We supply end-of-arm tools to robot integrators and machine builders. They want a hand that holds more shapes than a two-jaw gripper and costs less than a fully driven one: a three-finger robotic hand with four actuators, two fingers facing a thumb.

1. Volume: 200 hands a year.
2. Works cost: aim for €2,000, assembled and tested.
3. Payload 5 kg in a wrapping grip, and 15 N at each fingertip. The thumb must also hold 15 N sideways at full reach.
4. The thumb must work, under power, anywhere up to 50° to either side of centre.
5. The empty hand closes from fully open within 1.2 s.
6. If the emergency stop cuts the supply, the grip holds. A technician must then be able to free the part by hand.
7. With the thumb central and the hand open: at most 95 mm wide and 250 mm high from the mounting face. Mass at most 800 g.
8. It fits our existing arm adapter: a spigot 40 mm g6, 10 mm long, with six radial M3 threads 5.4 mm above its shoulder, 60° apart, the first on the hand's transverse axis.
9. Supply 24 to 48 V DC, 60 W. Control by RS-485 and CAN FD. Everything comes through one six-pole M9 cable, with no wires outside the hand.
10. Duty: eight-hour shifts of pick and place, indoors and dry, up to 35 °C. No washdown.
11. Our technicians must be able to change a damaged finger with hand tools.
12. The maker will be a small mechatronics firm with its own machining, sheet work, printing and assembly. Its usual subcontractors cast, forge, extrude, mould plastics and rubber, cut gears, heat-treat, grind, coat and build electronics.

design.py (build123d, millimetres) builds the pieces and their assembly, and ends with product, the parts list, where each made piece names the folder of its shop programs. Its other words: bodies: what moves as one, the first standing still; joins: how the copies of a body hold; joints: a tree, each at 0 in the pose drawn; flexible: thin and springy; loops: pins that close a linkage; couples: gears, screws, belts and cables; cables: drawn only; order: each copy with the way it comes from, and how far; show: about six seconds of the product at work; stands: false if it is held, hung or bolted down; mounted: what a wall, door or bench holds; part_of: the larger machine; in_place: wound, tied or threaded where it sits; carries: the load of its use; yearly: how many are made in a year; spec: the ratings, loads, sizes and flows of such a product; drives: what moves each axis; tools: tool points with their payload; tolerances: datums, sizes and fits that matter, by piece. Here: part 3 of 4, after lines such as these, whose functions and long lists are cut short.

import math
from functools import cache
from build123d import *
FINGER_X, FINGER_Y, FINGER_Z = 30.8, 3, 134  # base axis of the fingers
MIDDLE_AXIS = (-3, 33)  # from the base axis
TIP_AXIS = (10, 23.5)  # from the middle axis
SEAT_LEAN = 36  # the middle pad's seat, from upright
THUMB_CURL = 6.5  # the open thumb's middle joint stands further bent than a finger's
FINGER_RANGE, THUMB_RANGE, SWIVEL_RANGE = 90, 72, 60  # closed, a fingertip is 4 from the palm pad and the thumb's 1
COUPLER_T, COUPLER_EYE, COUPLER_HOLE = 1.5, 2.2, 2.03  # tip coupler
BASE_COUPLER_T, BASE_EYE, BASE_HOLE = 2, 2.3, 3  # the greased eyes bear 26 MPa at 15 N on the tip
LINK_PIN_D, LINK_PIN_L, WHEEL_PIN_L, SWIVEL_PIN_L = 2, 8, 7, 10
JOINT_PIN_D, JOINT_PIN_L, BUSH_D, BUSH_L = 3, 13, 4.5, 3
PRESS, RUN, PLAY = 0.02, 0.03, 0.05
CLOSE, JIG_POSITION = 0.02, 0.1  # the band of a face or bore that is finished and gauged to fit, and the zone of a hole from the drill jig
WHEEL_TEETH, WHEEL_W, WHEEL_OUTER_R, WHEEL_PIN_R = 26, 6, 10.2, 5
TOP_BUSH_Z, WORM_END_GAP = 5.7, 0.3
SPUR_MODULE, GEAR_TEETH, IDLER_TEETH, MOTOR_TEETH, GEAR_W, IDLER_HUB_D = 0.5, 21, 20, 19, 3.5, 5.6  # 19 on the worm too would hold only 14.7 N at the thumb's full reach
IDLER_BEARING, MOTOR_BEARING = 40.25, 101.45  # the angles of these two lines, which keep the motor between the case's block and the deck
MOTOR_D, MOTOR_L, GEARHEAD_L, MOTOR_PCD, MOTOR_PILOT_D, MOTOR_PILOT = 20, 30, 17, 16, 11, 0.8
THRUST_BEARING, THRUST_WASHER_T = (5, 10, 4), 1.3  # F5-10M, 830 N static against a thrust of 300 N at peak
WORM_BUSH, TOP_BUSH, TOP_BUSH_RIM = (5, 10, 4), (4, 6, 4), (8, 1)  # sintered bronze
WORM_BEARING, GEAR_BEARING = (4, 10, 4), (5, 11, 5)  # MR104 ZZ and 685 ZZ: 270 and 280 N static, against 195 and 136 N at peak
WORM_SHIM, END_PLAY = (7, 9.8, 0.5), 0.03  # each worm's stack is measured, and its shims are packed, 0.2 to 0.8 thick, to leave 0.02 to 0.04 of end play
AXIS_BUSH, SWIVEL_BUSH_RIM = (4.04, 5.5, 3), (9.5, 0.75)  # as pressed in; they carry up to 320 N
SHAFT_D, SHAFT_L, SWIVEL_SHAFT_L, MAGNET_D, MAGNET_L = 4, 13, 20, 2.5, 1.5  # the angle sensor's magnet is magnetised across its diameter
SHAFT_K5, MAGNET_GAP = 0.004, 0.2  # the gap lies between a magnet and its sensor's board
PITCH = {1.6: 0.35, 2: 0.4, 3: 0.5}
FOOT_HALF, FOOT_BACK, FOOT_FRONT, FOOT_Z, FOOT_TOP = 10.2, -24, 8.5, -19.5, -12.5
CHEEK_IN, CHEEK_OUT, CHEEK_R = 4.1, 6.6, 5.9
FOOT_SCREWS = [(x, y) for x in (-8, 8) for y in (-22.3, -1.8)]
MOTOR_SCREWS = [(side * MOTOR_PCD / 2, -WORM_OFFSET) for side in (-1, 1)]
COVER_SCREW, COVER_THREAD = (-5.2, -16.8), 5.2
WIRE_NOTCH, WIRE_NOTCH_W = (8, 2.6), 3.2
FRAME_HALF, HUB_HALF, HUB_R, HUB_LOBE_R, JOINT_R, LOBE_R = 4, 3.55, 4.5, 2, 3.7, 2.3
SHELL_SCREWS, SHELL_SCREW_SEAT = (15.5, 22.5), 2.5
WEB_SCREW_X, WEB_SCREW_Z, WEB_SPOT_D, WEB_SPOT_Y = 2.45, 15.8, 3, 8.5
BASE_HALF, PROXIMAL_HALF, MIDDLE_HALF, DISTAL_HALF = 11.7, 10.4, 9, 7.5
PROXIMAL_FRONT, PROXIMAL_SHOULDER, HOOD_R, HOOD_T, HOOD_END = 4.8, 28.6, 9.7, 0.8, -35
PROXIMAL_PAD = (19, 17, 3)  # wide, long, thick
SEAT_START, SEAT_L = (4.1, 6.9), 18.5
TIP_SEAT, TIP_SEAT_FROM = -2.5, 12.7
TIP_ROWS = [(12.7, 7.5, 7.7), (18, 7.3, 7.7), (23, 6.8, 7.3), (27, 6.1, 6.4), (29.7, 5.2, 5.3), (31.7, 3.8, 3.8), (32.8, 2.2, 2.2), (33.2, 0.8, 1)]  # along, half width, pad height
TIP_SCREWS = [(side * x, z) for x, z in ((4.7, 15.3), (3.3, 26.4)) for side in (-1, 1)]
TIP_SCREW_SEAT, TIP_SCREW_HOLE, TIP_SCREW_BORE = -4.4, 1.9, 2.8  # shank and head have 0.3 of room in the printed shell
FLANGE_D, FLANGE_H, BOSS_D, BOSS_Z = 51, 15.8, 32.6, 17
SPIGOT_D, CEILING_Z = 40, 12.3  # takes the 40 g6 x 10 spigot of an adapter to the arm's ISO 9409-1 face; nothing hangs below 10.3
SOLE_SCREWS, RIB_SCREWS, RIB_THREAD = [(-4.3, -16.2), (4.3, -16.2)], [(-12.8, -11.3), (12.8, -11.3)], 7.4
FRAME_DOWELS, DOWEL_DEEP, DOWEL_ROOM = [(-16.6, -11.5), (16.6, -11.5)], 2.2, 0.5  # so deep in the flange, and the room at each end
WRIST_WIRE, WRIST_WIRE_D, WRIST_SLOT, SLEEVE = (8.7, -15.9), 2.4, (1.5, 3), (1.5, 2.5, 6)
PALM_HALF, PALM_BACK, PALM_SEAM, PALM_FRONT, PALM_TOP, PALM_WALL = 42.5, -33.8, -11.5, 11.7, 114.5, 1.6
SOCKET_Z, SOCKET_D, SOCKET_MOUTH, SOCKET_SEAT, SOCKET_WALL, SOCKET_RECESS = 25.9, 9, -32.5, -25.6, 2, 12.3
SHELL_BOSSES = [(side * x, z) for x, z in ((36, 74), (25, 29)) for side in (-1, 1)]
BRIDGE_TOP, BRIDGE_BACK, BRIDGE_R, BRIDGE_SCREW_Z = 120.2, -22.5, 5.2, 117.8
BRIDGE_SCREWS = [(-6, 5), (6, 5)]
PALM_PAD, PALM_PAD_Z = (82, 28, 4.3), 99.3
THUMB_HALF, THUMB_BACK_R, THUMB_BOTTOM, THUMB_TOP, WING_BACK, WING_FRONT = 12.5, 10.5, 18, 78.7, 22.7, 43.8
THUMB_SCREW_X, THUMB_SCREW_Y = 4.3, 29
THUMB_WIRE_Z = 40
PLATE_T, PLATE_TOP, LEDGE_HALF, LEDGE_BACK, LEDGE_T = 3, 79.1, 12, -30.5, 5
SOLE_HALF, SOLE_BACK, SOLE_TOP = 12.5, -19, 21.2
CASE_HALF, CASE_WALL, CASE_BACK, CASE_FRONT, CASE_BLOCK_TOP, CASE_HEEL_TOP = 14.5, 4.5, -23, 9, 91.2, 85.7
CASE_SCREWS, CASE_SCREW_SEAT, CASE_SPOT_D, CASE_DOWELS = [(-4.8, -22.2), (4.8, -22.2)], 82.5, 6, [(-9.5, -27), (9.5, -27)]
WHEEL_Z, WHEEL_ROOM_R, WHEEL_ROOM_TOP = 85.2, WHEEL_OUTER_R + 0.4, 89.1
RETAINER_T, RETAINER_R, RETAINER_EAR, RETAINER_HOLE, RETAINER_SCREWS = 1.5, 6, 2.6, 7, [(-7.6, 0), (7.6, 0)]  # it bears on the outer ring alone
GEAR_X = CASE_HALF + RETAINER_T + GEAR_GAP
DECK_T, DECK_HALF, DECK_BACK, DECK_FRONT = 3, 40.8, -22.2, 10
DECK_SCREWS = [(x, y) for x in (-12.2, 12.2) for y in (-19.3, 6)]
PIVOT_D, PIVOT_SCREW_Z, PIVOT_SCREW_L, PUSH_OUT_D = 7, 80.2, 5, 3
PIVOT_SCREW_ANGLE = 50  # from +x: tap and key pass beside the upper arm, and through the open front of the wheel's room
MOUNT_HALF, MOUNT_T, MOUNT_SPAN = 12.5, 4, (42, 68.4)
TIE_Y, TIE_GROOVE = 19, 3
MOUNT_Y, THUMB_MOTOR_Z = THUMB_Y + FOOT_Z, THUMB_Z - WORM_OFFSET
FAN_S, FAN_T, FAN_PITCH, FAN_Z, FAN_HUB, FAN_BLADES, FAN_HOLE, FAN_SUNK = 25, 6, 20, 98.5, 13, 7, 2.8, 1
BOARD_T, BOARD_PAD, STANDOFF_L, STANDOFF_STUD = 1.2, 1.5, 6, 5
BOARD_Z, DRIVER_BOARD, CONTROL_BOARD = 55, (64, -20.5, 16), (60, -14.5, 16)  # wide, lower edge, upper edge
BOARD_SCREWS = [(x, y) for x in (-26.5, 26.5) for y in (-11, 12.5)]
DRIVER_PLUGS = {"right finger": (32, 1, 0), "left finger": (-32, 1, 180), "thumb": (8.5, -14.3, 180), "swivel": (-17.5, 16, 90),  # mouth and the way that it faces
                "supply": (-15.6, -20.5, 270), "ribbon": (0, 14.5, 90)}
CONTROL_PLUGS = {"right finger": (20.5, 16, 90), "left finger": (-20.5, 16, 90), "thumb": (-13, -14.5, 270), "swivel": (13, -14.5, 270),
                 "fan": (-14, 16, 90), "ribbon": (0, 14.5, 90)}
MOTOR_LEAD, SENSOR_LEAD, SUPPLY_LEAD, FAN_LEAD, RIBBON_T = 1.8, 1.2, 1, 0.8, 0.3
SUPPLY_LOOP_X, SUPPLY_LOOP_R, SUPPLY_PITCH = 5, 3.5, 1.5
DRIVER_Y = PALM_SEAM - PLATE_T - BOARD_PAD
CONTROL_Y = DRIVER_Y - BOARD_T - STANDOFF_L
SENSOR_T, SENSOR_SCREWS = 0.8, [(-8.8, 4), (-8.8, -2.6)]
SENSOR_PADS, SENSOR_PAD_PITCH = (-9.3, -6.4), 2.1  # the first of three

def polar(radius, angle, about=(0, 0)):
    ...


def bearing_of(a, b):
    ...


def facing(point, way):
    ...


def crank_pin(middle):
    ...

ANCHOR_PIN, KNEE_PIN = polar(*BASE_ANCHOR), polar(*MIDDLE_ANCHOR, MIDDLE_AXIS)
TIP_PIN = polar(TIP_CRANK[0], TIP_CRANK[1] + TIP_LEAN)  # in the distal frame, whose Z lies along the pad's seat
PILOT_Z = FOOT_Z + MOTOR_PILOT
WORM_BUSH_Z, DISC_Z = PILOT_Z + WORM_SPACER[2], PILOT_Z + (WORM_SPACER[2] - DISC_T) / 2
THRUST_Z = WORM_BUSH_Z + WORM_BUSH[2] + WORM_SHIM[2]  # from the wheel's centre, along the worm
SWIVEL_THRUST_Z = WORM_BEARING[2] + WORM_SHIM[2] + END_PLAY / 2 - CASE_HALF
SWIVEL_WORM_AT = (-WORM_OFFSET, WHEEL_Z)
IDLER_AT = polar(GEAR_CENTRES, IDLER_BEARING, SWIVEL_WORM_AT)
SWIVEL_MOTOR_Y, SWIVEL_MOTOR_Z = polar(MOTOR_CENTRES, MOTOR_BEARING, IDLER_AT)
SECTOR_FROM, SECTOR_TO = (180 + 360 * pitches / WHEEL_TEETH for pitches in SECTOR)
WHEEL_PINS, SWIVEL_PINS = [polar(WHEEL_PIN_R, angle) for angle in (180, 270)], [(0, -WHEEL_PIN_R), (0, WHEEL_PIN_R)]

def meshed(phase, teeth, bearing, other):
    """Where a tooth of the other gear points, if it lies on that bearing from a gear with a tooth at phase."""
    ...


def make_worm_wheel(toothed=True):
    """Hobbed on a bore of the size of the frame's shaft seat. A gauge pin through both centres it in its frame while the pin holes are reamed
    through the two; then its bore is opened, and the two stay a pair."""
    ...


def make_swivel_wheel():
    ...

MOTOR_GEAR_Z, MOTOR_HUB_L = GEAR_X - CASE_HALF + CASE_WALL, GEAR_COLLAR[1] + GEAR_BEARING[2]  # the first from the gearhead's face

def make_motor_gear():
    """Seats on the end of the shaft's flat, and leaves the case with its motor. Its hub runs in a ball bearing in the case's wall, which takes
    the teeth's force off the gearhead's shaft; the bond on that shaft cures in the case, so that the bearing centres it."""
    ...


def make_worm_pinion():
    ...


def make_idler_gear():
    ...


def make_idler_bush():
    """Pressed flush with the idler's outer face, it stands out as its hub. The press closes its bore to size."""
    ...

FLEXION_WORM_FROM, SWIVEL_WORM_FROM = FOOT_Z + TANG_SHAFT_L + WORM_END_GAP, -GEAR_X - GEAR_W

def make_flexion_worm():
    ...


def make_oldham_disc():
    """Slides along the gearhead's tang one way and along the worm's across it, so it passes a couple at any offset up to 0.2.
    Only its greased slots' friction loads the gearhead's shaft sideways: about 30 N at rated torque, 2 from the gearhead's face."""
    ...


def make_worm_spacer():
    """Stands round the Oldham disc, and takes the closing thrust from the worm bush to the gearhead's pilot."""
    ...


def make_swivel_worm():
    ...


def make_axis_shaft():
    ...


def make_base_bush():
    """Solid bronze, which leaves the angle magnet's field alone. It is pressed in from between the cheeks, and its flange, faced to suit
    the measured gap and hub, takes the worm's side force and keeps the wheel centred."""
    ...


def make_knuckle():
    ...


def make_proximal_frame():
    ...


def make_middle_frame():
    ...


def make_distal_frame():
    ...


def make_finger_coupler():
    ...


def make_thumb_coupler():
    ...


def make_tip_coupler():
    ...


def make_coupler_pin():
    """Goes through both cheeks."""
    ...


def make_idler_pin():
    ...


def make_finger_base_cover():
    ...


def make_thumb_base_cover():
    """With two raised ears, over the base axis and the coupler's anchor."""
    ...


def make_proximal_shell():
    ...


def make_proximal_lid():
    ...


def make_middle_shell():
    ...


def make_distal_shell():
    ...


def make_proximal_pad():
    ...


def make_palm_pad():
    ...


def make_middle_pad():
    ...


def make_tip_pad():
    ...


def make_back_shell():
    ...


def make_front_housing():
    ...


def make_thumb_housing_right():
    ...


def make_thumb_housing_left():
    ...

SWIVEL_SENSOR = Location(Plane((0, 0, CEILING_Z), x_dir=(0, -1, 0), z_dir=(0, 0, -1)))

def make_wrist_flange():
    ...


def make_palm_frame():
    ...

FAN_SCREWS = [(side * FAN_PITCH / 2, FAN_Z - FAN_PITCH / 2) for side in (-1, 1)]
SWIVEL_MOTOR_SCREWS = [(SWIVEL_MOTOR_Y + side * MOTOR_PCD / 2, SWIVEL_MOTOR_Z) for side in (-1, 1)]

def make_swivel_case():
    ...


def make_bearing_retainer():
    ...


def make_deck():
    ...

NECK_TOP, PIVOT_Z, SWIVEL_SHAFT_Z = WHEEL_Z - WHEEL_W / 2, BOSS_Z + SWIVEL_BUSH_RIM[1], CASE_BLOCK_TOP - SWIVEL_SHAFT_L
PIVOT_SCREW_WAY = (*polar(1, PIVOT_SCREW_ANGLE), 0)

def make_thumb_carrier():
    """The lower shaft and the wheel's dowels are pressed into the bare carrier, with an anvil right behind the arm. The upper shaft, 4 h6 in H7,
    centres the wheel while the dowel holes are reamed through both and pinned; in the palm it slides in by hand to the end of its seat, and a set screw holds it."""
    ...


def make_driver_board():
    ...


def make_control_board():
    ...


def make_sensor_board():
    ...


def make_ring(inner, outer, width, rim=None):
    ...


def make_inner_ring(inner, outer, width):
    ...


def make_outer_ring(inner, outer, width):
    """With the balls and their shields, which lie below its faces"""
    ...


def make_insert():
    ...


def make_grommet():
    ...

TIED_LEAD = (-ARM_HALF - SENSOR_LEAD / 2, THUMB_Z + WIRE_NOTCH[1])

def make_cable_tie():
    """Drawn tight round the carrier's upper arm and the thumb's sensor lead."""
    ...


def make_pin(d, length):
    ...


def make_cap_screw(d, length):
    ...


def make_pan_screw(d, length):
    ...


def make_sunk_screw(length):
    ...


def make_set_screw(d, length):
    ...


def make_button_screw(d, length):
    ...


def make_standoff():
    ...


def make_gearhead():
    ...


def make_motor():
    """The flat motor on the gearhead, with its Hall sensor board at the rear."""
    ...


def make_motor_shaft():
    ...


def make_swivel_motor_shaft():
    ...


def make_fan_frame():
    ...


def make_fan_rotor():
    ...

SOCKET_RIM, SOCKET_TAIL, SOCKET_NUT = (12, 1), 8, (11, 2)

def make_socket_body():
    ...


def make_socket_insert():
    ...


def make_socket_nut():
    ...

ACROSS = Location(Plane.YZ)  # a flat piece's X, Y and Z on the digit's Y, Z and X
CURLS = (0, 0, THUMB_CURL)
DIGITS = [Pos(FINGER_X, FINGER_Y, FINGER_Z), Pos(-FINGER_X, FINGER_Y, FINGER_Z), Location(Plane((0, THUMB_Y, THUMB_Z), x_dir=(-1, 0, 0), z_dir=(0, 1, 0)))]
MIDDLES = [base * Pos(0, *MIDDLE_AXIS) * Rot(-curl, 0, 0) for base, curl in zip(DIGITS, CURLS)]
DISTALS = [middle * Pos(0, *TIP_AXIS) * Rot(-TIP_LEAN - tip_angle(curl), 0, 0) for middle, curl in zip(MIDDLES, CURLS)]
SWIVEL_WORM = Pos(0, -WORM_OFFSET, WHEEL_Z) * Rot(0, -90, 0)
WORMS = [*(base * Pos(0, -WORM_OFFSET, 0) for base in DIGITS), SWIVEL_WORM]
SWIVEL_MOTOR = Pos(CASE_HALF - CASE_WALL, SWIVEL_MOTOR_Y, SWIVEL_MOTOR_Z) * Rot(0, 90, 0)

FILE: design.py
MOTORS = [*(place * Pos(0, 0, FOOT_Z) * Rot(0, 0, 90) for place in WORMS[:3]), SWIVEL_MOTOR]
IDLER_PHASE = meshed(90, GEAR_TEETH, IDLER_BEARING, IDLER_TEETH)
IDLER = Pos(GEAR_X, *IDLER_AT) * ACROSS * Rot(0, 0, IDLER_PHASE)
MOTOR_OUTPUTS = [*(place * Pos(0, 0, FOOT_Z) for place in WORMS[:3]), SWIVEL_MOTOR * Rot(0, 0, 90 + meshed(IDLER_PHASE, IDLER_TEETH, MOTOR_BEARING, MOTOR_TEETH))]
SWIVEL_ENDS = [SWIVEL_WORM * Rot(turn, 0, 0) for turn in (0, 180)]
THRUST_PLACES = [*(place * Pos(0, 0, THRUST_Z) for place in WORMS[:3]), *(end * Pos(0, 0, SWIVEL_THRUST_Z) for end in SWIVEL_ENDS)]
WORM_BUSHES, WORM_BEARINGS = [place * Pos(0, 0, WORM_BUSH_Z) for place in WORMS[:3]], [end * Pos(0, 0, -CASE_HALF) for end in SWIVEL_ENDS]
MOTOR_GEAR = MOTOR_OUTPUTS[3] * Pos(0, 0, MOTOR_GEAR_Z)
TOP_BUSHES = [place * Pos(0, 0, TOP_BUSH_Z) for place in WORMS[:3]]
SWIVEL_BUSHES = [facing((0, 0, PIVOT_Z), (0, 0, -1)), Pos(0, 0, WHEEL_ROOM_TOP - SWIVEL_BUSH_RIM[1])]
SWIVEL_WHEEL = Pos(0, 0, WHEEL_Z) * Rot(0, 0, 90)
SHAFTS = [*(base * Pos(CHEEK_OUT - MAGNET_GAP - SHAFT_L / 2, 0, 0) * ACROSS for base in DIGITS), facing((0, 0, CEILING_Z + MAGNET_GAP + SHAFT_L / 2), (0, 0, -1))]
SENSORS = [*(base * Pos(CHEEK_OUT, 0, 0) * ACROSS for base in DIGITS), SWIVEL_SENSOR]
RETAINERS = [Location(Plane((side * CASE_HALF, *SWIVEL_WORM_AT), x_dir=(0, 1, 0), z_dir=(side, 0, 0))) for side in (1, -1)]
DRIVER, CONTROL = (Location(Plane((0, y, BOARD_Z), x_dir=(1, 0, 0), z_dir=(0, -1, 0))) for y in (DRIVER_Y, CONTROL_Y))
FAN = Location(Plane((0, CASE_BACK, FAN_Z), x_dir=(1, 0, 0), z_dir=(0, -1, 0)))

SOCKET = Location(Plane((0, SOCKET_SEAT, SOCKET_Z), x_dir=(1, 0, 0), z_dir=(0, -1, 0)))
PAD_ON_FRONT = Location(Plane((0, 0, 0), x_dir=(-1, 0, 0), z_dir=(0, 1, 0)))  # a pad's Z toward the grip, its Y toward the tip
COUPLER_X = -CHEEK_OUT - PLAY - BASE_COUPLER_T


def laid(base, x, start, end):
    """The place of a coupler between two pins of a digit."""
    return base * Pos(x, *start) * ACROSS * Rot(0, 0, bearing_of(start, end))


def seen_from(base, place, point):
    """A point of a phalanx, as (y, z) in its digit."""
    return tuple((base.inverse() * place * Pos(0, *point)).position)[1:]


# ---- Bodies, joints and order of one digit
NAMES = ("right finger", "left finger", "thumb")
BLACK, COVER, RUBBER = "black anodised", "#303134 plastic", "#2c2d30 rubber"
GEARMOTOR = "flat brushless motor 20 x 30 with Hall sensors and 36:1 gearhead, 24 V 12 W"
FAN_UNIT, SOCKET_UNIT = "fan 25 x 25 x 6, 5 V 0.5 W", "M9 panel socket, 6 poles, 60 V 3 A"


def copies(name, n, each=1):
    """The copies of a piece that belong to module n."""
    return [f"{name}-{k}" for k in range((n - 1) * each + 1, n * each + 1)]


def of(n, *names):
    return [f"{name}-{n}" for name in names]


def point(place, x, y, z):
    return [round(v, 4) for v in (place * Pos(x, y, z)).position]


def way(place, x, y, z):
    return [round(b - a, 4) for a, b in zip(point(place, 0, 0, 0), point(place, x, y, z))]


def put(what, place=Location(), side=(0, 0, 1), travel=20):
    return {"put": [what] if isinstance(what, str) else what, "from": way(place, *side), "travel": travel}


def led(what, place, *moves):
    return {"put": [what] if isinstance(what, str) else what, "path": [way(place, *move) for move in moves]}


def thrust_bearing(n):
    return of(n, "Thrust bearing inner", "Thrust bearing outer")


def worm_bearing(n):
    return of(n, "Worm bearing inner", "Worm bearing outer")


def first_coupler(n):
    return "Thumb coupler-1" if n == 3 else f"Finger coupler-{n}"


def cover_of(n):
    return "Thumb base cover-1" if n == 3 else f"Finger base cover-{n}"


def digit_bodies(n):
    name, bushes = NAMES[n - 1], copies("Bush", n, 4)
    return {
        f"{name} proximal": [*of(n, "Proximal frame", "Worm wheel", "Axis shaft", "Magnet", "Knee pin", "Proximal shell", "Proximal lid", "Proximal pad"), *bushes[:2],
                             *copies("Wheel pin", n, 2), *copies("Proximal screw", n, 2)],
        f"{name} middle": [*of(n, "Middle frame", "Middle shell", "Middle pad"), f"Coupler pin-{2 * n}", *copies("Joint pin", n, 2), *copies("Middle screw", n, 2)],
        f"{name} distal": [*of(n, "Distal frame", "Distal shell", "Tip pad", "Tip pin"), *bushes[2:], *copies("Tip screw", n, 4)],
        f"{name} base coupler": [first_coupler(n)],
        f"{name} tip coupler": of(n, "Tip coupler"),
        f"{name} worm": of(n, "Flexion worm", "Oldham disc", "Motor shaft", "Thrust bearing inner")}


def digit_joints(n):
    name, base = NAMES[n - 1], DIGITS[n - 1]
    root, curl = "thumb carrier" if n == 3 else "palm", way(base, -1, 0, 0)

    def hinge(joint, on, moves, at, axis=curl, **more):
        return {"name": f"{name} {joint}", "type": "hinge", "on": on, "moves": f"{name} {moves}", "at": at, "axis": axis, **more}

    return [hinge("base", root, "proximal", point(base, 0, 0, 0), range=[0, THUMB_RANGE if n == 3 else FINGER_RANGE]),
            hinge("middle joint", f"{name} proximal", "middle", point(base, 0, *MIDDLE_AXIS)),
            hinge("tip joint", f"{name} middle", "distal", point(DISTALS[n - 1], 0, 0, 0)),
            hinge("anchor", root, "base coupler", point(base, COUPLER_X + BASE_COUPLER_T / 2, *ANCHOR_PIN)),
            hinge("knee", f"{name} proximal", "tip coupler", point(base, 0, *KNEE_PIN)),
            hinge("worm shaft", root, "worm", point(WORMS[n - 1], 0, 0, 0), way(base, 0, 0, 1))]


def digit_loops(n):
    name, base = NAMES[n - 1], DIGITS[n - 1]
    return [{"between": [f"{name} base coupler", f"{name} middle"], "at": point(base, COUPLER_X + BASE_COUPLER_T / 2, *crank_pin(CURLS[n - 1])), "axis": way(base, 1, 0, 0)},
            {"between": [f"{name} tip coupler", f"{name} distal"], "at": point(DISTALS[n - 1], 0, *TIP_PIN), "axis": way(base, 1, 0, 0)}]


def digit_joins(n):
    bushes, pins = copies("Bush", n, 4), copies("Coupler pin", n, 2)
    pressed = {f"Knuckle-{n}": [pins[0], *copies("Base bush", n, 2), *of(n, "Worm bush", "Top bush")], f"Proximal frame-{n}": [*of(n, "Axis shaft", "Knee pin"), *bushes[:2], *copies("Wheel pin", n, 2)],
               f"Middle frame-{n}": [pins[1], *copies("Joint pin", n, 2)], f"Distal frame-{n}": [f"Tip pin-{n}", *bushes[2:]],
               f"Worm wheel-{n}": copies("Wheel pin", n, 2), f"Flexion worm-{n}": of(n, "Thrust bearing inner")}
    return [*[[piece, seat, "press"] for seat, pieces in pressed.items() for piece in pieces],
            *[[*of(n, pad, seat), "glue"] for pad, seat in (("Proximal pad", "Proximal lid"), ("Middle pad", "Middle frame"), ("Tip pad", "Distal frame"), ("Magnet", "Axis shaft"))]]


def digit_order(n):
    base, middle, distal = DIGITS[n - 1], MIDDLES[n - 1], DISTALS[n - 1]
    left, right, front, back, below = (-1, 0, 0), (1, 0, 0), (0, 1, 0), (0, -1, 0), (0, 0, -1)
    bushes = copies("Bush", n, 4)
    chain = [{"put": of(n, "Proximal frame")}, put(bushes[0], base, left, 8), put(bushes[1], base, right, 8), put(f"Worm wheel-{n}", base, (0, *polar(1, (SECTOR_FROM + SECTOR_TO) / 2))),
             put(copies("Wheel pin", n, 2), base, right, 12), put(f"Tip coupler-{n}", base), put(f"Knee pin-{n}", base, right, 12),
             put(f"Distal frame-{n}", distal), put(bushes[2], base, left, 8), put(bushes[3], base, right, 8), put(f"Tip pin-{n}", base, right, 12),
             put(f"Middle frame-{n}", middle, front, 30), put(copies("Joint pin", n, 2), base, right)]
    worm = [{"put": of(n, "Flexion worm")}, put(thrust_bearing(n), base, below, 15)]
    digit = [{"put": of(n, "Knuckle")}, *[led(bush, base, (side * CHEEK_IN, 0, 0), (0, 15, 0)) for bush, side in zip(copies("Base bush", n, 2), (1, -1))],
             *[put(piece, base, below, 35) for piece in (f"Top bush-{n}", f"@worm {n}", *of(n, "Worm shim", "Worm bush", "Worm spacer", "Oldham disc"))],
             put(of(n, "Gearhead", "Motor", "Motor shaft"), base, below), put(copies("Motor screw", n, 2), base, travel=35),
             led(f"@chain {n}", base, (0, 2, 0), (0, 2, 1), (0, 26, 0)), put(f"Axis shaft-{n}", base, right), put(f"Magnet-{n}", base, right, 8),
             put(f"Sensor board-{n}", base, right, 8), put(copies("Sensor screw", n, 2), base, right, 8), put(first_coupler(n), base, left, 8),
             put(copies("Coupler pin", n, 2), base, left), put(f"Distal shell-{n}", distal, travel=45), put(copies("Tip screw", n, 4), distal, back, 15),
             put(f"Tip pad-{n}", distal, front), put(f"Middle shell-{n}", middle, back, 35), put(copies("Middle screw", n, 2), middle, front),
             put(f"Middle pad-{n}", middle, (0, *polar(1, -SEAT_LEAN))), put(f"Proximal shell-{n}", base, back, 35), put(f"Proximal lid-{n}", base, front),
             put(copies("Proximal screw", n, 2), base, front), put(f"Proximal pad-{n}", base, front), put(cover_of(n), base, back, 40),
             *[put(screw, base, side, 10) for screw, side in zip(copies("Base cover screw", n, 2), (left, right))]]
    return [{"group": f"worm {n}", "steps": worm}, {"group": f"chain {n}", "steps": chain}, {"group": NAMES[n - 1], "steps": digit}]


def at_plug(board, plug, high=1.5):
    """Where a lead enters a socket of a board."""
    x, y, faces = plug
    return ["palm", point(board, x, y, BOARD_T + high), way(board, *polar(-1, faces), 0)]


def lead(d, *parts, finish="black rubber"):
    return {"d": d, "finish": finish, "through": list(parts)}


def run(body, place, *stations):
    return [[body, point(place, *at), way(place, *heading)] for at, heading in stations]


def sensor_tail(n):
    """From a digit's angle sensor, along the knuckle's foot and down through its notch."""
    x, (y, z), low = CHEEK_OUT + SENSOR_T + SENSOR_LEAD / 2, SENSOR_PADS, FOOT_TOP + 1.4
    return run("thumb carrier" if n == 3 else "palm", DIGITS[n - 1], ((x, y, z), (0, 0, -1)), ((x, y, low + 4.2), (0, 0, -1)), ((x, y + 4.2, low), (0, 1, 0)),
               ((x, WIRE_NOTCH[1] - 4.2, low), (0, 1, 0)), ((x, WIRE_NOTCH[1], low - 4.2), (0, 0, -1)), ((x, WIRE_NOTCH[1], FOOT_Z - 4), (0, 0, -1)))


def finger_leads(n, side):
    name, rear, down = NAMES[n - 1], FINGER_Z + FOOT_Z - MOTOR_L, (0, 0, -1)
    x, y = side * FINGER_X + CHEEK_OUT + SENSOR_T + SENSOR_LEAD / 2, FINGER_Y + WIRE_NOTCH[1]
    to_driver = run("palm", Location(), ((side * (FINGER_X - 1), -17.3, rear), down), ((side * (FINGER_X - 0.5), -18.6, 76.5), down), ((side * 38, -18.7, 62), down))
    to_control = run("palm", Location(), ((x, y, rear + 3), down), ((x, y - 4.2, rear - 1.2), (0, -1, 0)), ((side * 22.8, -20.5, rear - 1.2), (0, -1, 0)),
                     ((side * 22, -25.9, rear - 6.6), down))
    return [lead(MOTOR_LEAD, *to_driver, at_plug(DRIVER, DRIVER_PLUGS[name])), lead(SENSOR_LEAD, *sensor_tail(n), *to_control, at_plug(CONTROL, CONTROL_PLUGS[name]))]


def supply_lead(n, pole, colour):
    """From the socket's pins to the driver board, by a loop that lets the back shell be lifted to unplug it."""
    x, r, low, z = SUPPLY_LOOP_X, SUPPLY_LOOP_R, -1.6, 1.6 - SOCKET_TAIL - n * SUPPLY_LEAD
    loop = run("palm", SOCKET, ((1, low, z), (1, 0, 0)), ((x, low, z), (1, 0, 0)), ((x + r, low + r, z), (0, 1, 0)), ((x, low + 2 * r, z), (-1, 0, 0)), ((-x, low + 2 * r, z), (-1, 0, 0)))
    return lead(SUPPLY_LEAD, *loop, at_plug(DRIVER * Pos((pole - 3.5) * SUPPLY_PITCH, 0, 0), DRIVER_PLUGS["supply"], 1.2), finish=colour)


def made(material, finish, *names):
    return {name: {"folder": name.lower().replace(" ", "_"), "material": material, "finish": finish} for name in names}


def thread(male, d, start, end, pitch=None):
    return {"male": male, "d": d, "pitch": pitch or PITCH[d], "from": list(start), "to": list(end)}


def drawing(*features):
    return {"general": "ISO 2768-mK", "features": list(features)}


def close_face(*at):
    return {"at": list(at), "place": CLOSE}


def close_bore(at, d, zone, size="H7"):
    return {"at": list(at), "d": d, "size": size, "position": zone}


if __name__ == "__main__":
    knuckle, proximal_frame, middle_frame, distal_frame = make_knuckle(), make_proximal_frame(), make_middle_frame(), make_distal_frame()
    flexion_worm, worm_wheel, axis_shaft, coupler_pin = make_flexion_worm(), make_worm_wheel(), make_axis_shaft(), make_coupler_pin()
    oldham_disc, worm_spacer = make_oldham_disc(), make_worm_spacer()
    finger_coupler, tip_coupler, finger_base_cover = make_finger_coupler(), make_tip_coupler(), make_finger_base_cover()
    proximal_shell, proximal_lid, middle_shell, distal_shell = make_proximal_shell(), make_proximal_lid(), make_middle_shell(), make_distal_shell()
    proximal_pad, middle_pad, tip_pad, sensor_board = make_proximal_pad(), make_middle_pad(), make_tip_pad(), make_sensor_board()
    gearhead, motor, motor_shaft, standoff = make_gearhead(), make_motor(), make_motor_shaft(), make_standoff()
    thrust_inner = make_ring(THRUST_BEARING[0], THRUST_BEARING[1] - 0.2, THRUST_WASHER_T)
    thrust_outer = make_ring(THRUST_BEARING[0] + 0.2, THRUST_BEARING[1], THRUST_BEARING[2] - THRUST_WASHER_T)  # with the balls and their cage
    worm_bush, top_bush, worm_shim = make_ring(*WORM_BUSH), make_ring(*TOP_BUSH, TOP_BUSH_RIM), make_ring(*WORM_SHIM)
    inner_ring, outer_ring = make_inner_ring(*WORM_BEARING), make_outer_ring(*WORM_BEARING)
    bush, base_bush, swivel_bush = make_ring(JOINT_PIN_D, BUSH_D, BUSH_L), make_base_bush(), make_ring(*AXIS_BUSH, SWIVEL_BUSH_RIM)
    link_pin, wheel_pin, swivel_pin = (make_pin(LINK_PIN_D, length) for length in (LINK_PIN_L, WHEEL_PIN_L, SWIVEL_PIN_L))
    joint_pin, magnet, insert, retainer = make_pin(JOINT_PIN_D, JOINT_PIN_L), make_pin(MAGNET_D, MAGNET_L), make_insert(), make_bearing_retainer()
    foot_screw, motor_screw, case_screw, frame_screw = make_cap_screw(2, 8), make_cap_screw(2, 10), make_cap_screw(3, 8), make_button_screw(3, 10)
    shell_screw, rib_screw, tip_screw, sensor_screw = make_pan_screw(2.2, 13), make_pan_screw(1.4, 6), make_pan_screw(1.6, 4), make_pan_screw(1.6, 3)
    short_screw, long_screw, cover_screw, retainer_screw = make_pan_screw(2, 4), make_pan_screw(2, 8), make_sunk_screw(6), make_sunk_screw(5)
    assembly = Compound(children=[
        make_wrist_flange(),  # Wrist flange-1
        make_palm_frame(),  # Palm frame-1
        make_swivel_case(),  # Swivel case-1
        Pos(0, 0, PALM_TOP - DECK_T) * make_deck(),  # Deck-1
        make_thumb_carrier(),  # Thumb carrier-1
        make_back_shell(),  # Back shell-1
        make_front_housing(),  # Front housing-1
        Pos(0, PALM_FRONT, PALM_PAD_Z) * PAD_ON_FRONT * make_palm_pad(),  # Palm pad-1
        make_thumb_housing_right(),  # Thumb housing right-1
        make_thumb_housing_left(),  # Thumb housing left-1
        *[base * knuckle for base in DIGITS],  # Knuckle
        *[base * proximal_frame for base in DIGITS],  # Proximal frame
        *[place * middle_frame for place in MIDDLES],  # Middle frame
        *[place * distal_frame for place in DISTALS],  # Distal frame
        *[laid(base, COUPLER_X, ANCHOR_PIN, crank_pin(0)) * finger_coupler for base in DIGITS[:2]],  # Finger coupler
        laid(DIGITS[2], COUPLER_X, ANCHOR_PIN, crank_pin(THUMB_CURL)) * make_thumb_coupler(),  # Thumb coupler-1
        *[laid(base, -COUPLER_T / 2, KNEE_PIN, seen_from(base, distal, TIP_PIN)) * tip_coupler for base, distal in zip(DIGITS, DISTALS)],  # Tip coupler
        *[base * Pos(-CHEEK_OUT, *pin) * ACROSS * coupler_pin for base, curl in zip(DIGITS, CURLS) for pin in (ANCHOR_PIN, crank_pin(curl))],  # Coupler pin
        *[base * Pos(-LINK_PIN_L / 2, *KNEE_PIN) * ACROSS * link_pin for base in DIGITS],  # Knee pin
        *[place * Pos(-LINK_PIN_L / 2, *TIP_PIN) * ACROSS * link_pin for place in DISTALS],  # Tip pin
        *[place * Pos(CHEEK_OUT - JOINT_PIN_L, *axis) * ACROSS * joint_pin for place in MIDDLES for axis in ((0, 0), TIP_AXIS)],  # Joint pin
        *[place * facing((side * FRAME_HALF, 0, 0), (-side, 0, 0)) * bush for pair in zip(MIDDLES, DISTALS) for place in pair for side in (-1, 1)],  # Bush
        *[base * finger_base_cover for base in DIGITS[:2]],  # Finger base cover
        DIGITS[2] * make_thumb_base_cover(),  # Thumb base cover-1
        *[base * proximal_shell for base in DIGITS],  # Proximal shell
        *[base * proximal_lid for base in DIGITS],  # Proximal lid
        *[place * middle_shell for place in MIDDLES],  # Middle shell
        *[place * distal_shell for place in DISTALS],  # Distal shell
        *[base * Pos(0, PROXIMAL_FRONT, PROXIMAL_SHOULDER - PROXIMAL_PAD[1] / 2) * PAD_ON_FRONT * proximal_pad for base in DIGITS],  # Proximal pad
        *[place * Pos(0, *SEAT_START) * Rot(-SEAT_LEAN, 0, 0) * PAD_ON_FRONT * middle_pad for place in MIDDLES],  # Middle pad
        *[place * Pos(0, TIP_SEAT, 0) * PAD_ON_FRONT * tip_pad for place in DISTALS],  # Tip pad
        *[place * flexion_worm for place in WORMS[:3]],  # Flexion worm
        *[place * Pos(0, 0, DISC_Z) * oldham_disc for place in WORMS[:3]],  # Oldham disc
        *[place * Pos(0, 0, PILOT_Z) * worm_spacer for place in WORMS[:3]],  # Worm spacer
        SWIVEL_WORM * make_swivel_worm(),  # Swivel worm-1
        *[base * ACROSS * worm_wheel for base in DIGITS],  # Worm wheel
        SWIVEL_WHEEL * make_swivel_wheel(),  # Swivel wheel-1
        *[base * Pos(HUB_HALF - WHEEL_PIN_L, *pin) * ACROSS * wheel_pin for base in DIGITS for pin in WHEEL_PINS],  # Wheel pin
        *[SWIVEL_WHEEL * Pos(*pin, WHEEL_W / 2 - SWIVEL_PIN_L) * swivel_pin for pin in SWIVEL_PINS],  # Swivel wheel pin
        *[place * axis_shaft for place in SHAFTS],  # Axis shaft
        Pos(0, 0, SWIVEL_SHAFT_Z) * make_pin(SHAFT_D, SWIVEL_SHAFT_L),  # Swivel shaft-1
        facing((*polar(SHAFT_D / 2 + PIVOT_SCREW_L, PIVOT_SCREW_ANGLE), PIVOT_SCREW_Z), PIVOT_SCREW_WAY) * make_set_screw(2, PIVOT_SCREW_L),  # Pivot screw-1
        *[place * Pos(0, 0, SHAFT_L / 2 - MAGNET_L) * magnet for place in SHAFTS],  # Magnet
        MOTOR_GEAR * make_motor_gear(),  # Motor gear-1
        MOTOR_GEAR * Pos(0, 0, -MOTOR_HUB_L) * make_inner_ring(*GEAR_BEARING),  # Gear bearing inner-1
        MOTOR_GEAR * Pos(0, 0, -MOTOR_HUB_L) * make_outer_ring(*GEAR_BEARING),  # Gear bearing outer-1
        IDLER * make_idler_gear(),  # Idler gear-1
        IDLER * make_idler_bush(),  # Idler bush-1
        facing((CASE_HALF, *IDLER_AT), (-1, 0, 0)) * make_idler_pin(),  # Idler pin-1
        SWIVEL_WORM * Pos(0, 0, SWIVEL_WORM_FROM) * make_worm_pinion(),  # Worm pinion-1
        *[place * retainer for place in RETAINERS],  # Bearing retainer
        *[place * gearhead for place in MOTORS],  # Gearhead
        *[place * motor for place in MOTORS],  # Motor
        *[place * motor_shaft for place in MOTOR_OUTPUTS[:3]],  # Motor shaft
        MOTOR_OUTPUTS[3] * make_swivel_motor_shaft(),  # Swivel motor shaft-1
        *[place * Pos(0, 0, THRUST_BEARING[2] - THRUST_WASHER_T) * thrust_inner for place in THRUST_PLACES],  # Thrust bearing inner
        *[place * thrust_outer for place in THRUST_PLACES],  # Thrust bearing outer
        *[place * worm_bush for place in WORM_BUSHES],  # Worm bush
        *[place * inner_ring for place in WORM_BEARINGS],  # Worm bearing inner
        *[place * outer_ring for place in WORM_BEARINGS],  # Worm bearing outer
        *[place * Pos(0, 0, size[2]) * worm_shim for places, size in ((WORM_BUSHES, WORM_BUSH), (WORM_BEARINGS, WORM_BEARING)) for place in places],  # Worm shim
        *[place * top_bush for place in TOP_BUSHES],  # Top bush
        *[place * swivel_bush for place in SWIVEL_BUSHES],  # Swivel bush
        *[base * facing((side * CHEEK_IN, 0, 0), (side, 0, 0)) * base_bush for base in DIGITS for side in (-1, 1)],  # Base bush
        DRIVER * make_driver_board(),  # Driver board-1
        CONTROL * make_control_board(),  # Control board-1
        *[place * sensor_board for place in SENSORS],  # Sensor board
        *[DRIVER * Pos(x, y, BOARD_T) * standoff for x, y in BOARD_SCREWS],  # Standoff
        facing((0, PALM_SEAM - PLATE_T, THUMB_WIRE_Z), (0, -1, 0)) * make_grommet(),  # Grommet-1
        Pos(*WRIST_WIRE, FLANGE_H) * make_ring(*SLEEVE),  # Lead sleeve-1
        Pos(0, TIE_Y, 0) * make_cable_tie(),  # Cable tie-1
        FAN * make_fan_frame(),  # Fan frame-1
        FAN * make_fan_rotor(),  # Fan rotor-1
        SOCKET * make_socket_body(),  # Socket body-1
        SOCKET * make_socket_insert(),  # Socket insert-1
        SOCKET * Pos(0, 0, -SOCKET_WALL - SOCKET_NUT[1]) * make_socket_nut(),  # Socket nut-1
        *[facing((x, PALM_SEAM - PLATE_T, z), (0, 1, 0)) * insert for x, z in SHELL_BOSSES],  # Insert
        *[facing((x, PALM_SEAM, z), (0, 1, 0)) * cover_screw for x, z in SHELL_BOSSES],  # Back shell screw
        *[Pos(x, y, BRIDGE_SCREW_Z) * cover_screw for x, y in BRIDGE_SCREWS],  # Bridge screw
        *[Pos(x, y, PALM_TOP) * cover_screw for x, y in DECK_SCREWS],  # Deck screw
        *[facing((side * THUMB_SCREW_X, THUMB_SCREW_Y, z), (0, 0, way)) * cover_screw for side in (1, -1) for z, way in ((THUMB_TOP, 1), (THUMB_BOTTOM, -1))],  # Housing screw
        *[base * facing((side * BASE_HALF, *COVER_SCREW), (side, 0, 0)) * cover_screw for base in DIGITS for side in (-1, 1)],  # Base cover screw
        *[facing((x, y, CEILING_Z), (0, 0, -1)) * frame_screw for x, y in SOLE_SCREWS + RIB_SCREWS],  # Frame screw
        *[Pos(x, y, FLANGE_H - DOWEL_DEEP) * link_pin for x, y in FRAME_DOWELS],  # Frame dowel
        *[Pos(x, y, CASE_SCREW_SEAT) * case_screw for x, y in CASE_SCREWS],  # Case screw
        *[Pos(x, y, PLATE_TOP - LEDGE_T) * link_pin for x, y in CASE_DOWELS],  # Case dowel
        *[base * facing((x, y, FOOT_Z - t), (0, 0, -1)) * foot_screw for base, t in zip(DIGITS, (DECK_T, DECK_T, MOUNT_T)) for x, y in FOOT_SCREWS],  # Knuckle screw
        *[base * Pos(x, y, FOOT_TOP) * motor_screw for base in DIGITS for x, y in MOTOR_SCREWS],  # Motor screw
        *[facing((CASE_HALF, y, z), (1, 0, 0)) * long_screw for y, z in SWIVEL_MOTOR_SCREWS],  # Swivel motor screw
        *[place * Pos(x, y, RETAINER_T) * retainer_screw for place in RETAINERS for x, y in RETAINER_SCREWS],  # Retainer screw
        *[CONTROL * Pos(x, y, BOARD_T) * short_screw for x, y in BOARD_SCREWS],  # Board screw
        *[place * Pos(x, y, SENSOR_T) * sensor_screw for place in SENSORS for x, y in SENSOR_SCREWS],  # Sensor screw
        *[facing((x, CASE_BACK - FAN_T + FAN_SUNK, z), (0, -1, 0)) * long_screw for x, z in FAN_SCREWS],  # Fan screw
        *[base * facing((0, SHELL_SCREW_SEAT, z), (0, 1, 0)) * shell_screw for base in DIGITS for z in SHELL_SCREWS],  # Proximal screw
        *[place * facing((side * WEB_SCREW_X, WEB_SPOT_Y, WEB_SCREW_Z), (0, 1, 0)) * rib_screw for place in MIDDLES for side in (-1, 1)],  # Middle screw
        *[place * facing((x, TIP_SCREW_SEAT, z), (0, -1, 0)) * tip_screw for place in DISTALS for x, z in TIP_SCREWS],  # Tip screw
    ])

MODULES, X, Y, Z = (1, 2, 3), (1, 0, 0), (0, 1, 0), (0, 0, 1)
MINUS_X, MINUS_Y, MINUS_Z = (-1, 0, 0), (0, -1, 0), (0, 0, -1)
WRIST_LEAD_Z = CEILING_Z - SENSOR_T - SENSOR_LEAD / 2

product = {
    "name": "Three-finger robot hand with four actuators",
    "yearly": 200,
    "pieces": {
        **made("aluminium 6061-T6", "aluminium", "Wrist flange"),
        **made("aluminium 6061-T6", BLACK, "Palm frame", "Swivel case", "Thumb carrier"),
        **made("aluminium 7075-T6", BLACK, "Deck", "Knuckle", "Proximal frame", "Middle frame", "Distal frame"),
        **made("PA12", COVER, "Back shell", "Front housing", "Thumb housing right", "Thumb housing left", "Finger base cover", "Thumb base cover",
               "Proximal shell", "Proximal lid", "Middle shell", "Distal shell"),
        **made("rubber NBR", RUBBER, "Palm pad", "Proximal pad", "Middle pad", "Tip pad"),
        **made("phosphor bronze", "black oxide", "Finger coupler", "Thumb coupler", "Tip coupler"),
        **made("stainless steel 304", "stainless steel", "Bearing retainer"),
        **made("stainless steel 303", "stainless steel", "Axis shaft", "Worm spacer"),
        **made("stainless steel 420", "stainless steel", "Coupler pin", "Idler pin", "Oldham disc"),
        **made("case-hardening steel 16MnCr5", "steel", "Flexion worm", "Swivel worm", "Worm pinion", "Motor gear", "Idler gear"),
        **made("phosphor bronze", "bronze", "Worm wheel", "Swivel wheel", "Idler bush", "Base bush"),
        **made("FR4", "green plastic", "Driver board", "Control board", "Sensor board"),
        "Gearhead": {"bought": GEARMOTOR, "finish": "steel", "material": "steel", "grams": 25,
                     "threads": [thread(False, 2, (0, side * MOTOR_PCD / 2, 0), (0, side * MOTOR_PCD / 2, -4)) for side in (-1, 1)]},
        "Motor": {"bought": GEARMOTOR, "finish": "blackened steel", "material": "steel", "grams": 16},
        **{name: {"bought": GEARMOTOR, "finish": "steel", "material": "steel", "grams": g} for name, g in (("Motor shaft", 0.4), ("Swivel motor shaft", 1))},
        **{f"Thrust bearing {ring}": {"bought": "thrust ball bearing F5-10M, 5 x 10 x 4", "finish": "steel", "material": "steel", "grams": g} for ring, g in (("inner", 0.5), ("outer", 0.8))},
        "Worm bush": {"bought": "sintered bronze bush 5 x 10 x 4", "finish": "bronze", "material": "sintered bronze", "grams": 1.6},
        "Top bush": {"bought": "flanged sintered bronze bush 4 x 6 x 4, flange 8 x 1", "finish": "bronze", "material": "sintered bronze", "grams": 0.6},
        **{f"{name} bearing {ring}": {"bought": f"deep groove ball bearing {size}", "finish": "steel", "material": "steel", "grams": g}
           for name, size, grams in (("Worm", "MR104 ZZ, 4 x 10 x 4", (0.4, 0.9)), ("Gear", "685 ZZ, 5 x 11 x 5", (0.6, 1.3))) for ring, g in zip(("inner", "outer"), grams)},
        "Worm shim": {"bought": "shim ring 7 x 9.8 x 0.5, steel, for a 10 bore, packed to suit", "finish": "steel", "material": "steel", "grams": 0.16},

        "Swivel bush": {"bought": "flanged plain bush 4 x 5.5 x 3, flange 9.5, plastic", "finish": "dark grey plastic", "material": "filled pa6 with solid lubricant", "grams": 0.1},
        "Bush": {"bought": "wrapped composite bush 3 x 4.5 x 3", "finish": "steel", "material": "steel", "grams": 0.2},
        **{name: {"bought": "ISO2338 2x8"} for name in ("Knee pin", "Tip pin", "Case dowel", "Frame dowel")},
        **{name: {"bought": f"ISO2338 {size}"} for name, size in (("Wheel pin", "2x7"), ("Swivel wheel pin", "2x10"), ("Joint pin", "3x13"))},
        "Swivel shaft": {"bought": "hardened and ground dowel pin 4 x 20, h6", "finish": "steel", "material": "hardened steel", "grams": 2},
        "Magnet": {"bought": "MAGNET 2.5x1.5"},
        "Insert": {"bought": "INSERT M2x4"},
        "Standoff": {"bought": "hexagon standoff M2 x 6, male and female", "finish": "brass", "material": "brass", "grams": 0.7,
                     "threads": [thread(True, 2, (0, 0, 0), (0, 0, -STANDOFF_STUD)), thread(False, 2, (0, 0, STANDOFF_L), (0, 0, STANDOFF_L - 4))]},
        "Grommet": {"bought": "rubber grommet for a 10 mm hole, 10 x 7, 1.5 mm panel", "material": "rubber", "finish": "black rubber", "grams": 0.7, "flexible": True},
        "Cable tie": {"bought": "cable tie 2.5 x 100, nylon, 80 N", "material": "pa66", "finish": "black plastic", "grams": 0.2, "flexible": True},
        "Lead sleeve": {"bought": "silicone sleeve 1.5 x 2.5, cut 6 long", "material": "silicone", "finish": "black rubber", "grams": 0.02},
        "Fan frame": {"bought": FAN_UNIT, "finish": "black plastic", "material": "PBT-GF30", "grams": 3.5},
        "Fan rotor": {"bought": FAN_UNIT, "finish": "black plastic", "material": "PBT-GF30", "grams": 1.5},
        "Socket body": {"bought": SOCKET_UNIT, "finish": "chrome", "material": "brass", "grams": 3, "threads": [thread(True, SOCKET_D, (0, 0, 0), (0, 0, 2 - SOCKET_TAIL), 0.5)]},
        "Socket insert": {"bought": SOCKET_UNIT, "finish": "#303134 plastic", "material": "PA6", "grams": 1},
        "Socket nut": {"bought": "panel nut M9 x 0.5", "finish": "chrome", "material": "brass", "grams": 0.7, "threads": [thread(False, SOCKET_D, (0, 0, 0), (0, 0, SOCKET_NUT[1]), 0.5)]},
        **{f"{name} screw": {"bought": f"countersunk socket screw M2 x {length}, head 3.8", "finish": "blackened steel", "material": "steel", "grams": 0.16,
                             "threads": [thread(True, 2, (0, 0, -1), (0, 0, -length))]}
           for name, length in (("Back shell", 6), ("Bridge", 6), ("Deck", 6), ("Housing", 6), ("Base cover", 6), ("Retainer", 5))},
        **{f"{name} screw": {"bought": size} for name, size in (
            ("Frame", "ISO7380 M3x10"), ("Case", "ISO4762 M3x8"), ("Knuckle", "ISO4762 M2x8"), ("Motor", "ISO4762 M2x10"), ("Swivel motor", "ISO7045 M2x8"),
            ("Board", "ISO7045 M2x4"), ("Fan", "ISO7045 M2x8"), ("Proximal", "TAPPING 2.2x13"), ("Middle", "TAPPING 1.4x6"), ("Pivot", "ISO4026 M2x5"))},
        **{f"{name} screw": {"bought": f"precision pan head screw M1.6 x {length}, head 2.5", "finish": "blackened steel", "material": "steel", "grams": 0.08,
                             "threads": [thread(True, 1.6, (0, 0, 0), (0, 0, -length))]} for name, length in (("Tip", 4), ("Sensor", 3))},
    },
    "bodies": {
        "palm": ["Wrist flange-1"],
        "thumb carrier": [*of(1, "Thumb carrier", "Thumb housing right", "Thumb housing left", "Thumb base cover"), *copies("Housing screw", 1, 4),
                          *of(3, "Knuckle", "Gearhead", "Motor", "Thrust bearing outer", "Worm bush", "Worm spacer", "Top bush", "Worm shim", "Sensor board"), "Coupler pin-5", *copies("Knuckle screw", 3, 4),
                          *[copy for name in ("Base bush", "Sensor screw", "Motor screw", "Base cover screw") for copy in copies(name, 3, 2)],
                          *of(4, "Axis shaft", "Magnet"), *of(1, "Swivel wheel", "Swivel shaft", "Pivot screw", "Cable tie"), *copies("Swivel wheel pin", 1, 2)],
        "swivel worm": [*of(1, "Swivel worm", "Worm pinion"), "Thrust bearing inner-4", "Thrust bearing inner-5", *copies("Worm bearing inner", 1, 2)],
        "swivel idler": of(1, "Idler gear", "Idler bush"),
        "swivel motor": of(1, "Swivel motor shaft", "Motor gear", "Gear bearing inner"),
        **{body: pieces for n in MODULES for body, pieces in digit_bodies(n).items()},
    },
    "joins": [
        *[join for n in MODULES for join in digit_joins(n)],
        *[[piece, seat, "press"] for seat, pieces in {
            "Thumb carrier-1": ["Axis shaft-4", *copies("Swivel wheel pin", 1, 2)], "Swivel wheel-1": copies("Swivel wheel pin", 1, 2),
            "Wrist flange-1": ["Swivel bush-1"], "Palm frame-1": [*copies("Case dowel", 1, 2), *copies("Frame dowel", 1, 2)], "Idler gear-1": ["Idler bush-1"], "Motor gear-1": ["Gear bearing inner-1"],
            "Swivel case-1": ["Swivel bush-2", "Idler pin-1"], "Swivel worm-1": ["Thrust bearing inner-4", "Thrust bearing inner-5"]}.items() for piece in pieces],
        ["Magnet-4", "Axis shaft-4", "glue"],
        ["Motor gear-1", "Swivel motor shaft-1", "glue"], ["Worm pinion-1", "Swivel worm-1", "glue"], ["Palm pad-1", "Front housing-1", "glue"],
        ["Lead sleeve-1", "Palm frame-1", "press"], ["Cable tie-1", "Thumb carrier-1", "tie"],
        ["Socket insert-1", "Socket body-1", "press"],  # keyed in by the socket's maker
        *[[insert, "Back shell-1", "press"] for insert in copies("Insert", 1, 4)],  # knurled and set with heat
    ],
    "joints": [
        {"name": "thumb swivel", "type": "hinge", "on": "palm", "moves": "thumb carrier", "at": [0, 0, WHEEL_Z], "axis": Z, "range": [-SWIVEL_RANGE, SWIVEL_RANGE]},
        {"name": "swivel worm shaft", "type": "hinge", "on": "palm", "moves": "swivel worm", "at": point(SWIVEL_WORM, 0, 0, 0), "axis": MINUS_X},
        {"name": "swivel idler shaft", "type": "hinge", "on": "palm", "moves": "swivel idler", "at": point(IDLER, 0, 0, 0), "axis": MINUS_X},
        {"name": "swivel motor shaft", "type": "hinge", "on": "palm", "moves": "swivel motor", "at": point(SWIVEL_MOTOR, 0, 0, 0), "axis": MINUS_X},
        *[joint for n in MODULES for joint in digit_joints(n)],
    ],
    "loops": [loop for n in MODULES for loop in digit_loops(n)],
    "couples": [
        *[{"follows": f"{NAMES[n - 1]} worm shaft", "drive": f"{NAMES[n - 1]} base", "ratio": -WHEEL_TEETH, "between": of(n, "Flexion worm", "Worm wheel")} for n in MODULES],
        {"follows": "swivel worm shaft", "drive": "thumb swivel", "ratio": WHEEL_TEETH, "between": ["Swivel worm-1", "Swivel wheel-1"]},
        {"follows": "swivel idler shaft", "drive": "swivel worm shaft", "ratio": -GEAR_TEETH / IDLER_TEETH, "between": ["Idler gear-1", "Worm pinion-1"]},
        {"follows": "swivel motor shaft", "drive": "swivel idler shaft", "ratio": -IDLER_TEETH / MOTOR_TEETH, "between": ["Motor gear-1", "Idler gear-1"]},
    ],
    # A motor gives 11 mN m and runs free at 16000 rpm. The gearhead (0.81) makes 320 N mm of it. Starting from rest at a friction of 0.15, a worm's efficiency is 0.34.
    # Digit: bushes, thrust bearing and Oldham disc take 53 N mm, the wheel gives 2.36 N m and the pivots take 0.16, which leaves 2.2; 15 N at a tip asks 1.75. Opening, on the top bush's flange, it has 1.7.
    # Swivel: 19 teeth driving 21 make 354 N mm of the 320. The spur meshes take 17, the idler's pivot 42 and the ball bearings 8, the wheel gives 2.54 N m and the pivots take 0.13,
    # which leaves 2.41; 1.5 kg on the open thumb asks 2.0, and 15 N at its full reach 2.15.
    # The case-hardened spur teeth carry 67 N, 78 at peak: 1010 MPa on their flanks and 140 at their roots, where they bear 1300 and, reversed, 300.
    # The drivers' current limits, set for each hand against a load cell, give the peaks. At 2.2 N m a wheel's tooth carries 240 N: 165 MPa at its root if alone, 500 MPa on two flanks.
    "drives": [
        *[{"joint": f"{NAMES[n - 1]} base", "by": of(n, "Gearhead", "Motor shaft"), "rated": 2.2, "peak": 2.7, "speed": 90} for n in MODULES],
        {"joint": "thumb swivel", "by": ["Gearhead-4", "Swivel motor shaft-1"], "rated": 2.3, "peak": 2.7, "speed": 80},
    ],
    "tools": [{"on": "Palm pad-1", "at": [0, PALM_FRONT + PALM_PAD[2], PALM_PAD_Z], "payload_kg": 5},
              *[{"on": f"Tip pad-{n}", "at": point(DISTALS[n - 1], 0, TIP_SEAT + TIP_ROWS[3][2], TIP_ROWS[3][0]), "payload_kg": 1.5} for n in MODULES]],
    "carries": [{"on": ["Palm pad-1"], "newtons": 49, "way": MINUS_Y}],
    # Rails: 24 to 48 V, 60 W, from the socket through a 3 A fuse, reverse diode and surge clamp to a 100 V converter on the driver board, which makes
    #   VM, 24 V and up to 2.5 A; the controller holds the four motors' sum to 2.1 A, which keeps the hand within 60 W, and a second clamp takes their braking energy.
    #   5 V, 0.3 A, from VM, for Hall sensors, fan and control board; 3.3 V, 0.2 A, from the control board's regulator.
    # Motors: one L6229Q each (1.4 A; a motor takes 0.77 A rated, 0.95 A at peak), by an eight-wire lead with a keyed JST SH plug: three phases, three Hall signals, 5 V, ground.
    #   Up to 0.30 V of reference over a 0.22 ohm shunt sets the chopping limit as high as 1.36 A, a mean of about 1.15.
    # Angle sensors: a timer input each on the control board, by a three-wire lead. Fan: a switch on the control board, by a two-wire lead.
    # Socket: six wires to a locking plug on the driver board; RS-485 and CAN FD go on to the control board through the 30-way ribbon.
    # Stop: the arm's emergency stop cuts the supply; there are no brakes. The worms hold the grip: they lock above a friction of 0.08, in the digits with their bushes above 0.07,
    #   and greased bronze at rest has 0.1 or more. Shaken down to 0.05, a rated load turns a worm back with 20 to 30 N mm, against the idle gearmotor's cogging and drag.
    #   To free a grip without power, put a 2 mm hexagon key into a worm's end at the back of the knuckle: a turn opens that digit by 14 degrees.
    # A bar of 5 kg is taken against the palm pad, and seated on the thumb housing before the digits close.
    # Leads are laid as their pieces go in, and staked with silicone at their solder pads; the grommet is slit to go round them. Plugs and silicone aren't drawn
    "cables": [
        *finger_leads(1, 1), *finger_leads(2, -1),
        lead(MOTOR_LEAD, *run("thumb carrier", Location(), ((2, MOUNT_Y - MOTOR_L, 61.5), MINUS_Y), ((1.2, 1, 54.5), MINUS_Z)),
             *run("palm", Location(), ((1, 0, THUMB_WIRE_Z + 7), MINUS_Z), ((0.8, -7, THUMB_WIRE_Z), MINUS_Y), ((0.6, -12.7, THUMB_WIRE_Z), MINUS_Y), ((6.6, -18.7, THUMB_WIRE_Z), X)), at_plug(DRIVER, DRIVER_PLUGS["thumb"])),
        lead(SENSOR_LEAD, *sensor_tail(3), *run("thumb carrier", Location(), *[((TIED_LEAD[0], y, TIED_LEAD[1]), MINUS_Y) for y in (TIE_Y + 6, TIE_Y - 6)], ((-7.5, 5, 62), MINUS_Z)),
             *run("palm", Location(), ((-1.5, 0, THUMB_WIRE_Z + 7), MINUS_Z), ((-1.5, -7, THUMB_WIRE_Z), MINUS_Y), ((-1.5, -16, THUMB_WIRE_Z), MINUS_Y), ((-8.5, -24.5, 36), (-1, -0.3, 0))),
             at_plug(CONTROL, CONTROL_PLUGS["thumb"])),
        lead(MOTOR_LEAD, *run("palm", Location(), ((-19, SWIVEL_MOTOR_Y - 8, SWIVEL_MOTOR_Z - 6), (0, -0.6, -0.8)), ((-18, -18.7, 85), MINUS_Z)), at_plug(DRIVER, DRIVER_PLUGS["swivel"])),
        lead(SENSOR_LEAD, *run("palm", Location(), *[((WRIST_WIRE[0], y, WRIST_LEAD_Z), MINUS_Y) for y in (-SENSOR_PADS[0], WRIST_WIRE[1] + 4)],
                               *[((*WRIST_WIRE, z), Z) for z in (WRIST_LEAD_Z + 4, SOLE_TOP + 1)]), at_plug(CONTROL, CONTROL_PLUGS["swivel"])),
        supply_lead(0, 1, "red plastic"), supply_lead(1, 2, "black plastic"), supply_lead(2, 4.5, "white plastic"),
        *[lead(FAN_LEAD, *run("palm", FAN, ((-FAN_S / 2, -6.5, 3 + 2 * x), MINUS_X), ((-FAN_S / 2 - 3.2, -9.7, 3 + 2 * x), MINUS_Y), ((-FAN_S / 2 - 3.2, -19, 3 + 2 * x), MINUS_Y)),
               at_plug(CONTROL * Pos(x, 0, 0), CONTROL_PLUGS["fan"]), finish=colour)
          for x, colour in ((-0.5, "red plastic"), (0.5, "black plastic"))],
        lead(RIBBON_T, *run("palm", DRIVER, ((*DRIVER_PLUGS["ribbon"][:2], BOARD_T + 0.9), Y), ((0, 18.2, 2 * BOARD_T + 3.3), Z)), at_plug(CONTROL, CONTROL_PLUGS["ribbon"], 0.9), finish="white plastic"),
    ],
    "order": [
        *[step for n in MODULES for step in digit_order(n)],
        {"group": "swivel worm", "steps": [{"put": ["Swivel worm-1"]}, put(thrust_bearing(4), side=X), put(thrust_bearing(5), side=MINUS_X)]},
        {"group": "carrier", "steps": [{"put": ["Thumb carrier-1"]}, put("Axis shaft-4", side=MINUS_Z),  # pressed with a gauge collar, on an anvil behind the lower arm
                                       put("Swivel wheel-1"), put(copies("Swivel wheel pin", 1, 2)), put("Magnet-4", side=MINUS_Z), put("@thumb", side=Y, travel=45),
                                       put(copies("Knuckle screw", 3, 4), side=MINUS_Y, travel=12), {"put": ["Cable tie-1"], "in_place": "tied"},
                                       put("Thumb housing right-1", side=X, travel=30), put("Thumb housing left-1", side=MINUS_X, travel=30),
                                       put(["Housing screw-1", "Housing screw-3"]), put(["Housing screw-2", "Housing screw-4"], side=MINUS_Z)]},
        {"group": "idler", "steps": [{"put": ["Idler gear-1"]}, put("Idler bush-1", side=MINUS_X)]},
        {"group": "case", "steps": [{"put": ["Swivel case-1"]}, put("Swivel bush-2", side=MINUS_Z), put(worm_bearing(2), side=MINUS_X), put("Bearing retainer-2", side=MINUS_X),
                                    put(copies("Retainer screw", 2, 2), side=MINUS_X), put("Worm shim-5", side=X, travel=35), put("@swivel worm", side=X, travel=35),
                                    *[put(what, side=X) for what in ("Worm shim-4", worm_bearing(1), "Bearing retainer-1", copies("Retainer screw", 1, 2), "Worm pinion-1", "@idler", "Idler pin-1")]]},
        {"group": "motor gear", "steps": [{"put": ["Motor gear-1"]}, put(of(1, "Gear bearing inner", "Gear bearing outer"), side=MINUS_X)]},
        {"group": "swivel motor", "steps": [{"put": [*of(4, "Gearhead", "Motor"), "Swivel motor shaft-1"]}, put("@motor gear", side=X)]},
        {"group": "deck", "steps": [{"put": ["Deck-1"]}, put("@right finger", travel=45), put("@left finger", travel=45), put(copies("Knuckle screw", 1, 8), side=MINUS_Z, travel=40)]},
        {"group": "back", "steps": [{"put": ["Back shell-1"]}, put(copies("Insert", 1, 4), side=Y), put(of(1, "Socket body", "Socket insert"), side=MINUS_Y), put("Socket nut-1", side=Y)]},
        {"group": "frame", "steps": [{"put": ["Palm frame-1"]}, put(copies("Frame dowel", 1, 2), side=MINUS_Z),  # pressed with a gauge collar, which leaves them their depth in the flange
                                     put("Grommet-1", side=MINUS_Y), put("Lead sleeve-1", side=MINUS_Z, travel=25), put(copies("Case dowel", 1, 2)), put("@case"),
                                     put(copies("Case screw", 1, 2), travel=45), put("@carrier", side=Y, travel=45), put("Swivel shaft-1", travel=45), put("Pivot screw-1", side=PIVOT_SCREW_WAY)]},
        {"put": ["Wrist flange-1"]}, put("Swivel bush-1"), put("@frame"), put(copies("Frame screw", 1, 4), side=MINUS_Z, travel=25),
        put("Sensor board-4", side=MINUS_Z), put(copies("Sensor screw", 4, 2), side=MINUS_Z),
        put("@swivel motor", side=MINUS_X, travel=50), put(copies("Swivel motor screw", 1, 2), side=X), put("@deck", travel=45), put(copies("Deck screw", 1, 4)),
        put("Driver board-1", side=MINUS_Y), put(copies("Standoff", 1, 4), side=MINUS_Y), put("Control board-1", side=MINUS_Y), put(copies("Board screw", 1, 4), side=MINUS_Y),
        put(of(1, "Fan frame", "Fan rotor"), side=MINUS_Y), put(copies("Fan screw", 1, 2), side=MINUS_Y), put("@back", side=MINUS_Y, travel=30),
        put(copies("Back shell screw", 1, 4), side=Y),
        led("Front housing-1", Location(), (0, 26, 0), (0, 0, 2), (0, 30, 0)), put(copies("Bridge screw", 1, 2)), put("Palm pad-1", side=Y),
    ],
    "show": [
        {"move": {"thumb swivel": 35}, "seconds": 0.8},
        {"move": {"thumb swivel": -35}, "seconds": 1.5},
        {"move": {"thumb swivel": -22, "right finger base": 48, "thumb base": 35.5}, "seconds": 1},
        {"move": {"thumb swivel": 0, "right finger base": 0, "thumb base": 0}, "seconds": 0.8},
        {"move": {"right finger base": 70, "left finger base": 70, "thumb base": 55}, "seconds": 1.4},
        {"move": {"right finger base": 0, "left finger base": 0, "thumb base": 0}, "seconds": 1.4},
    ],
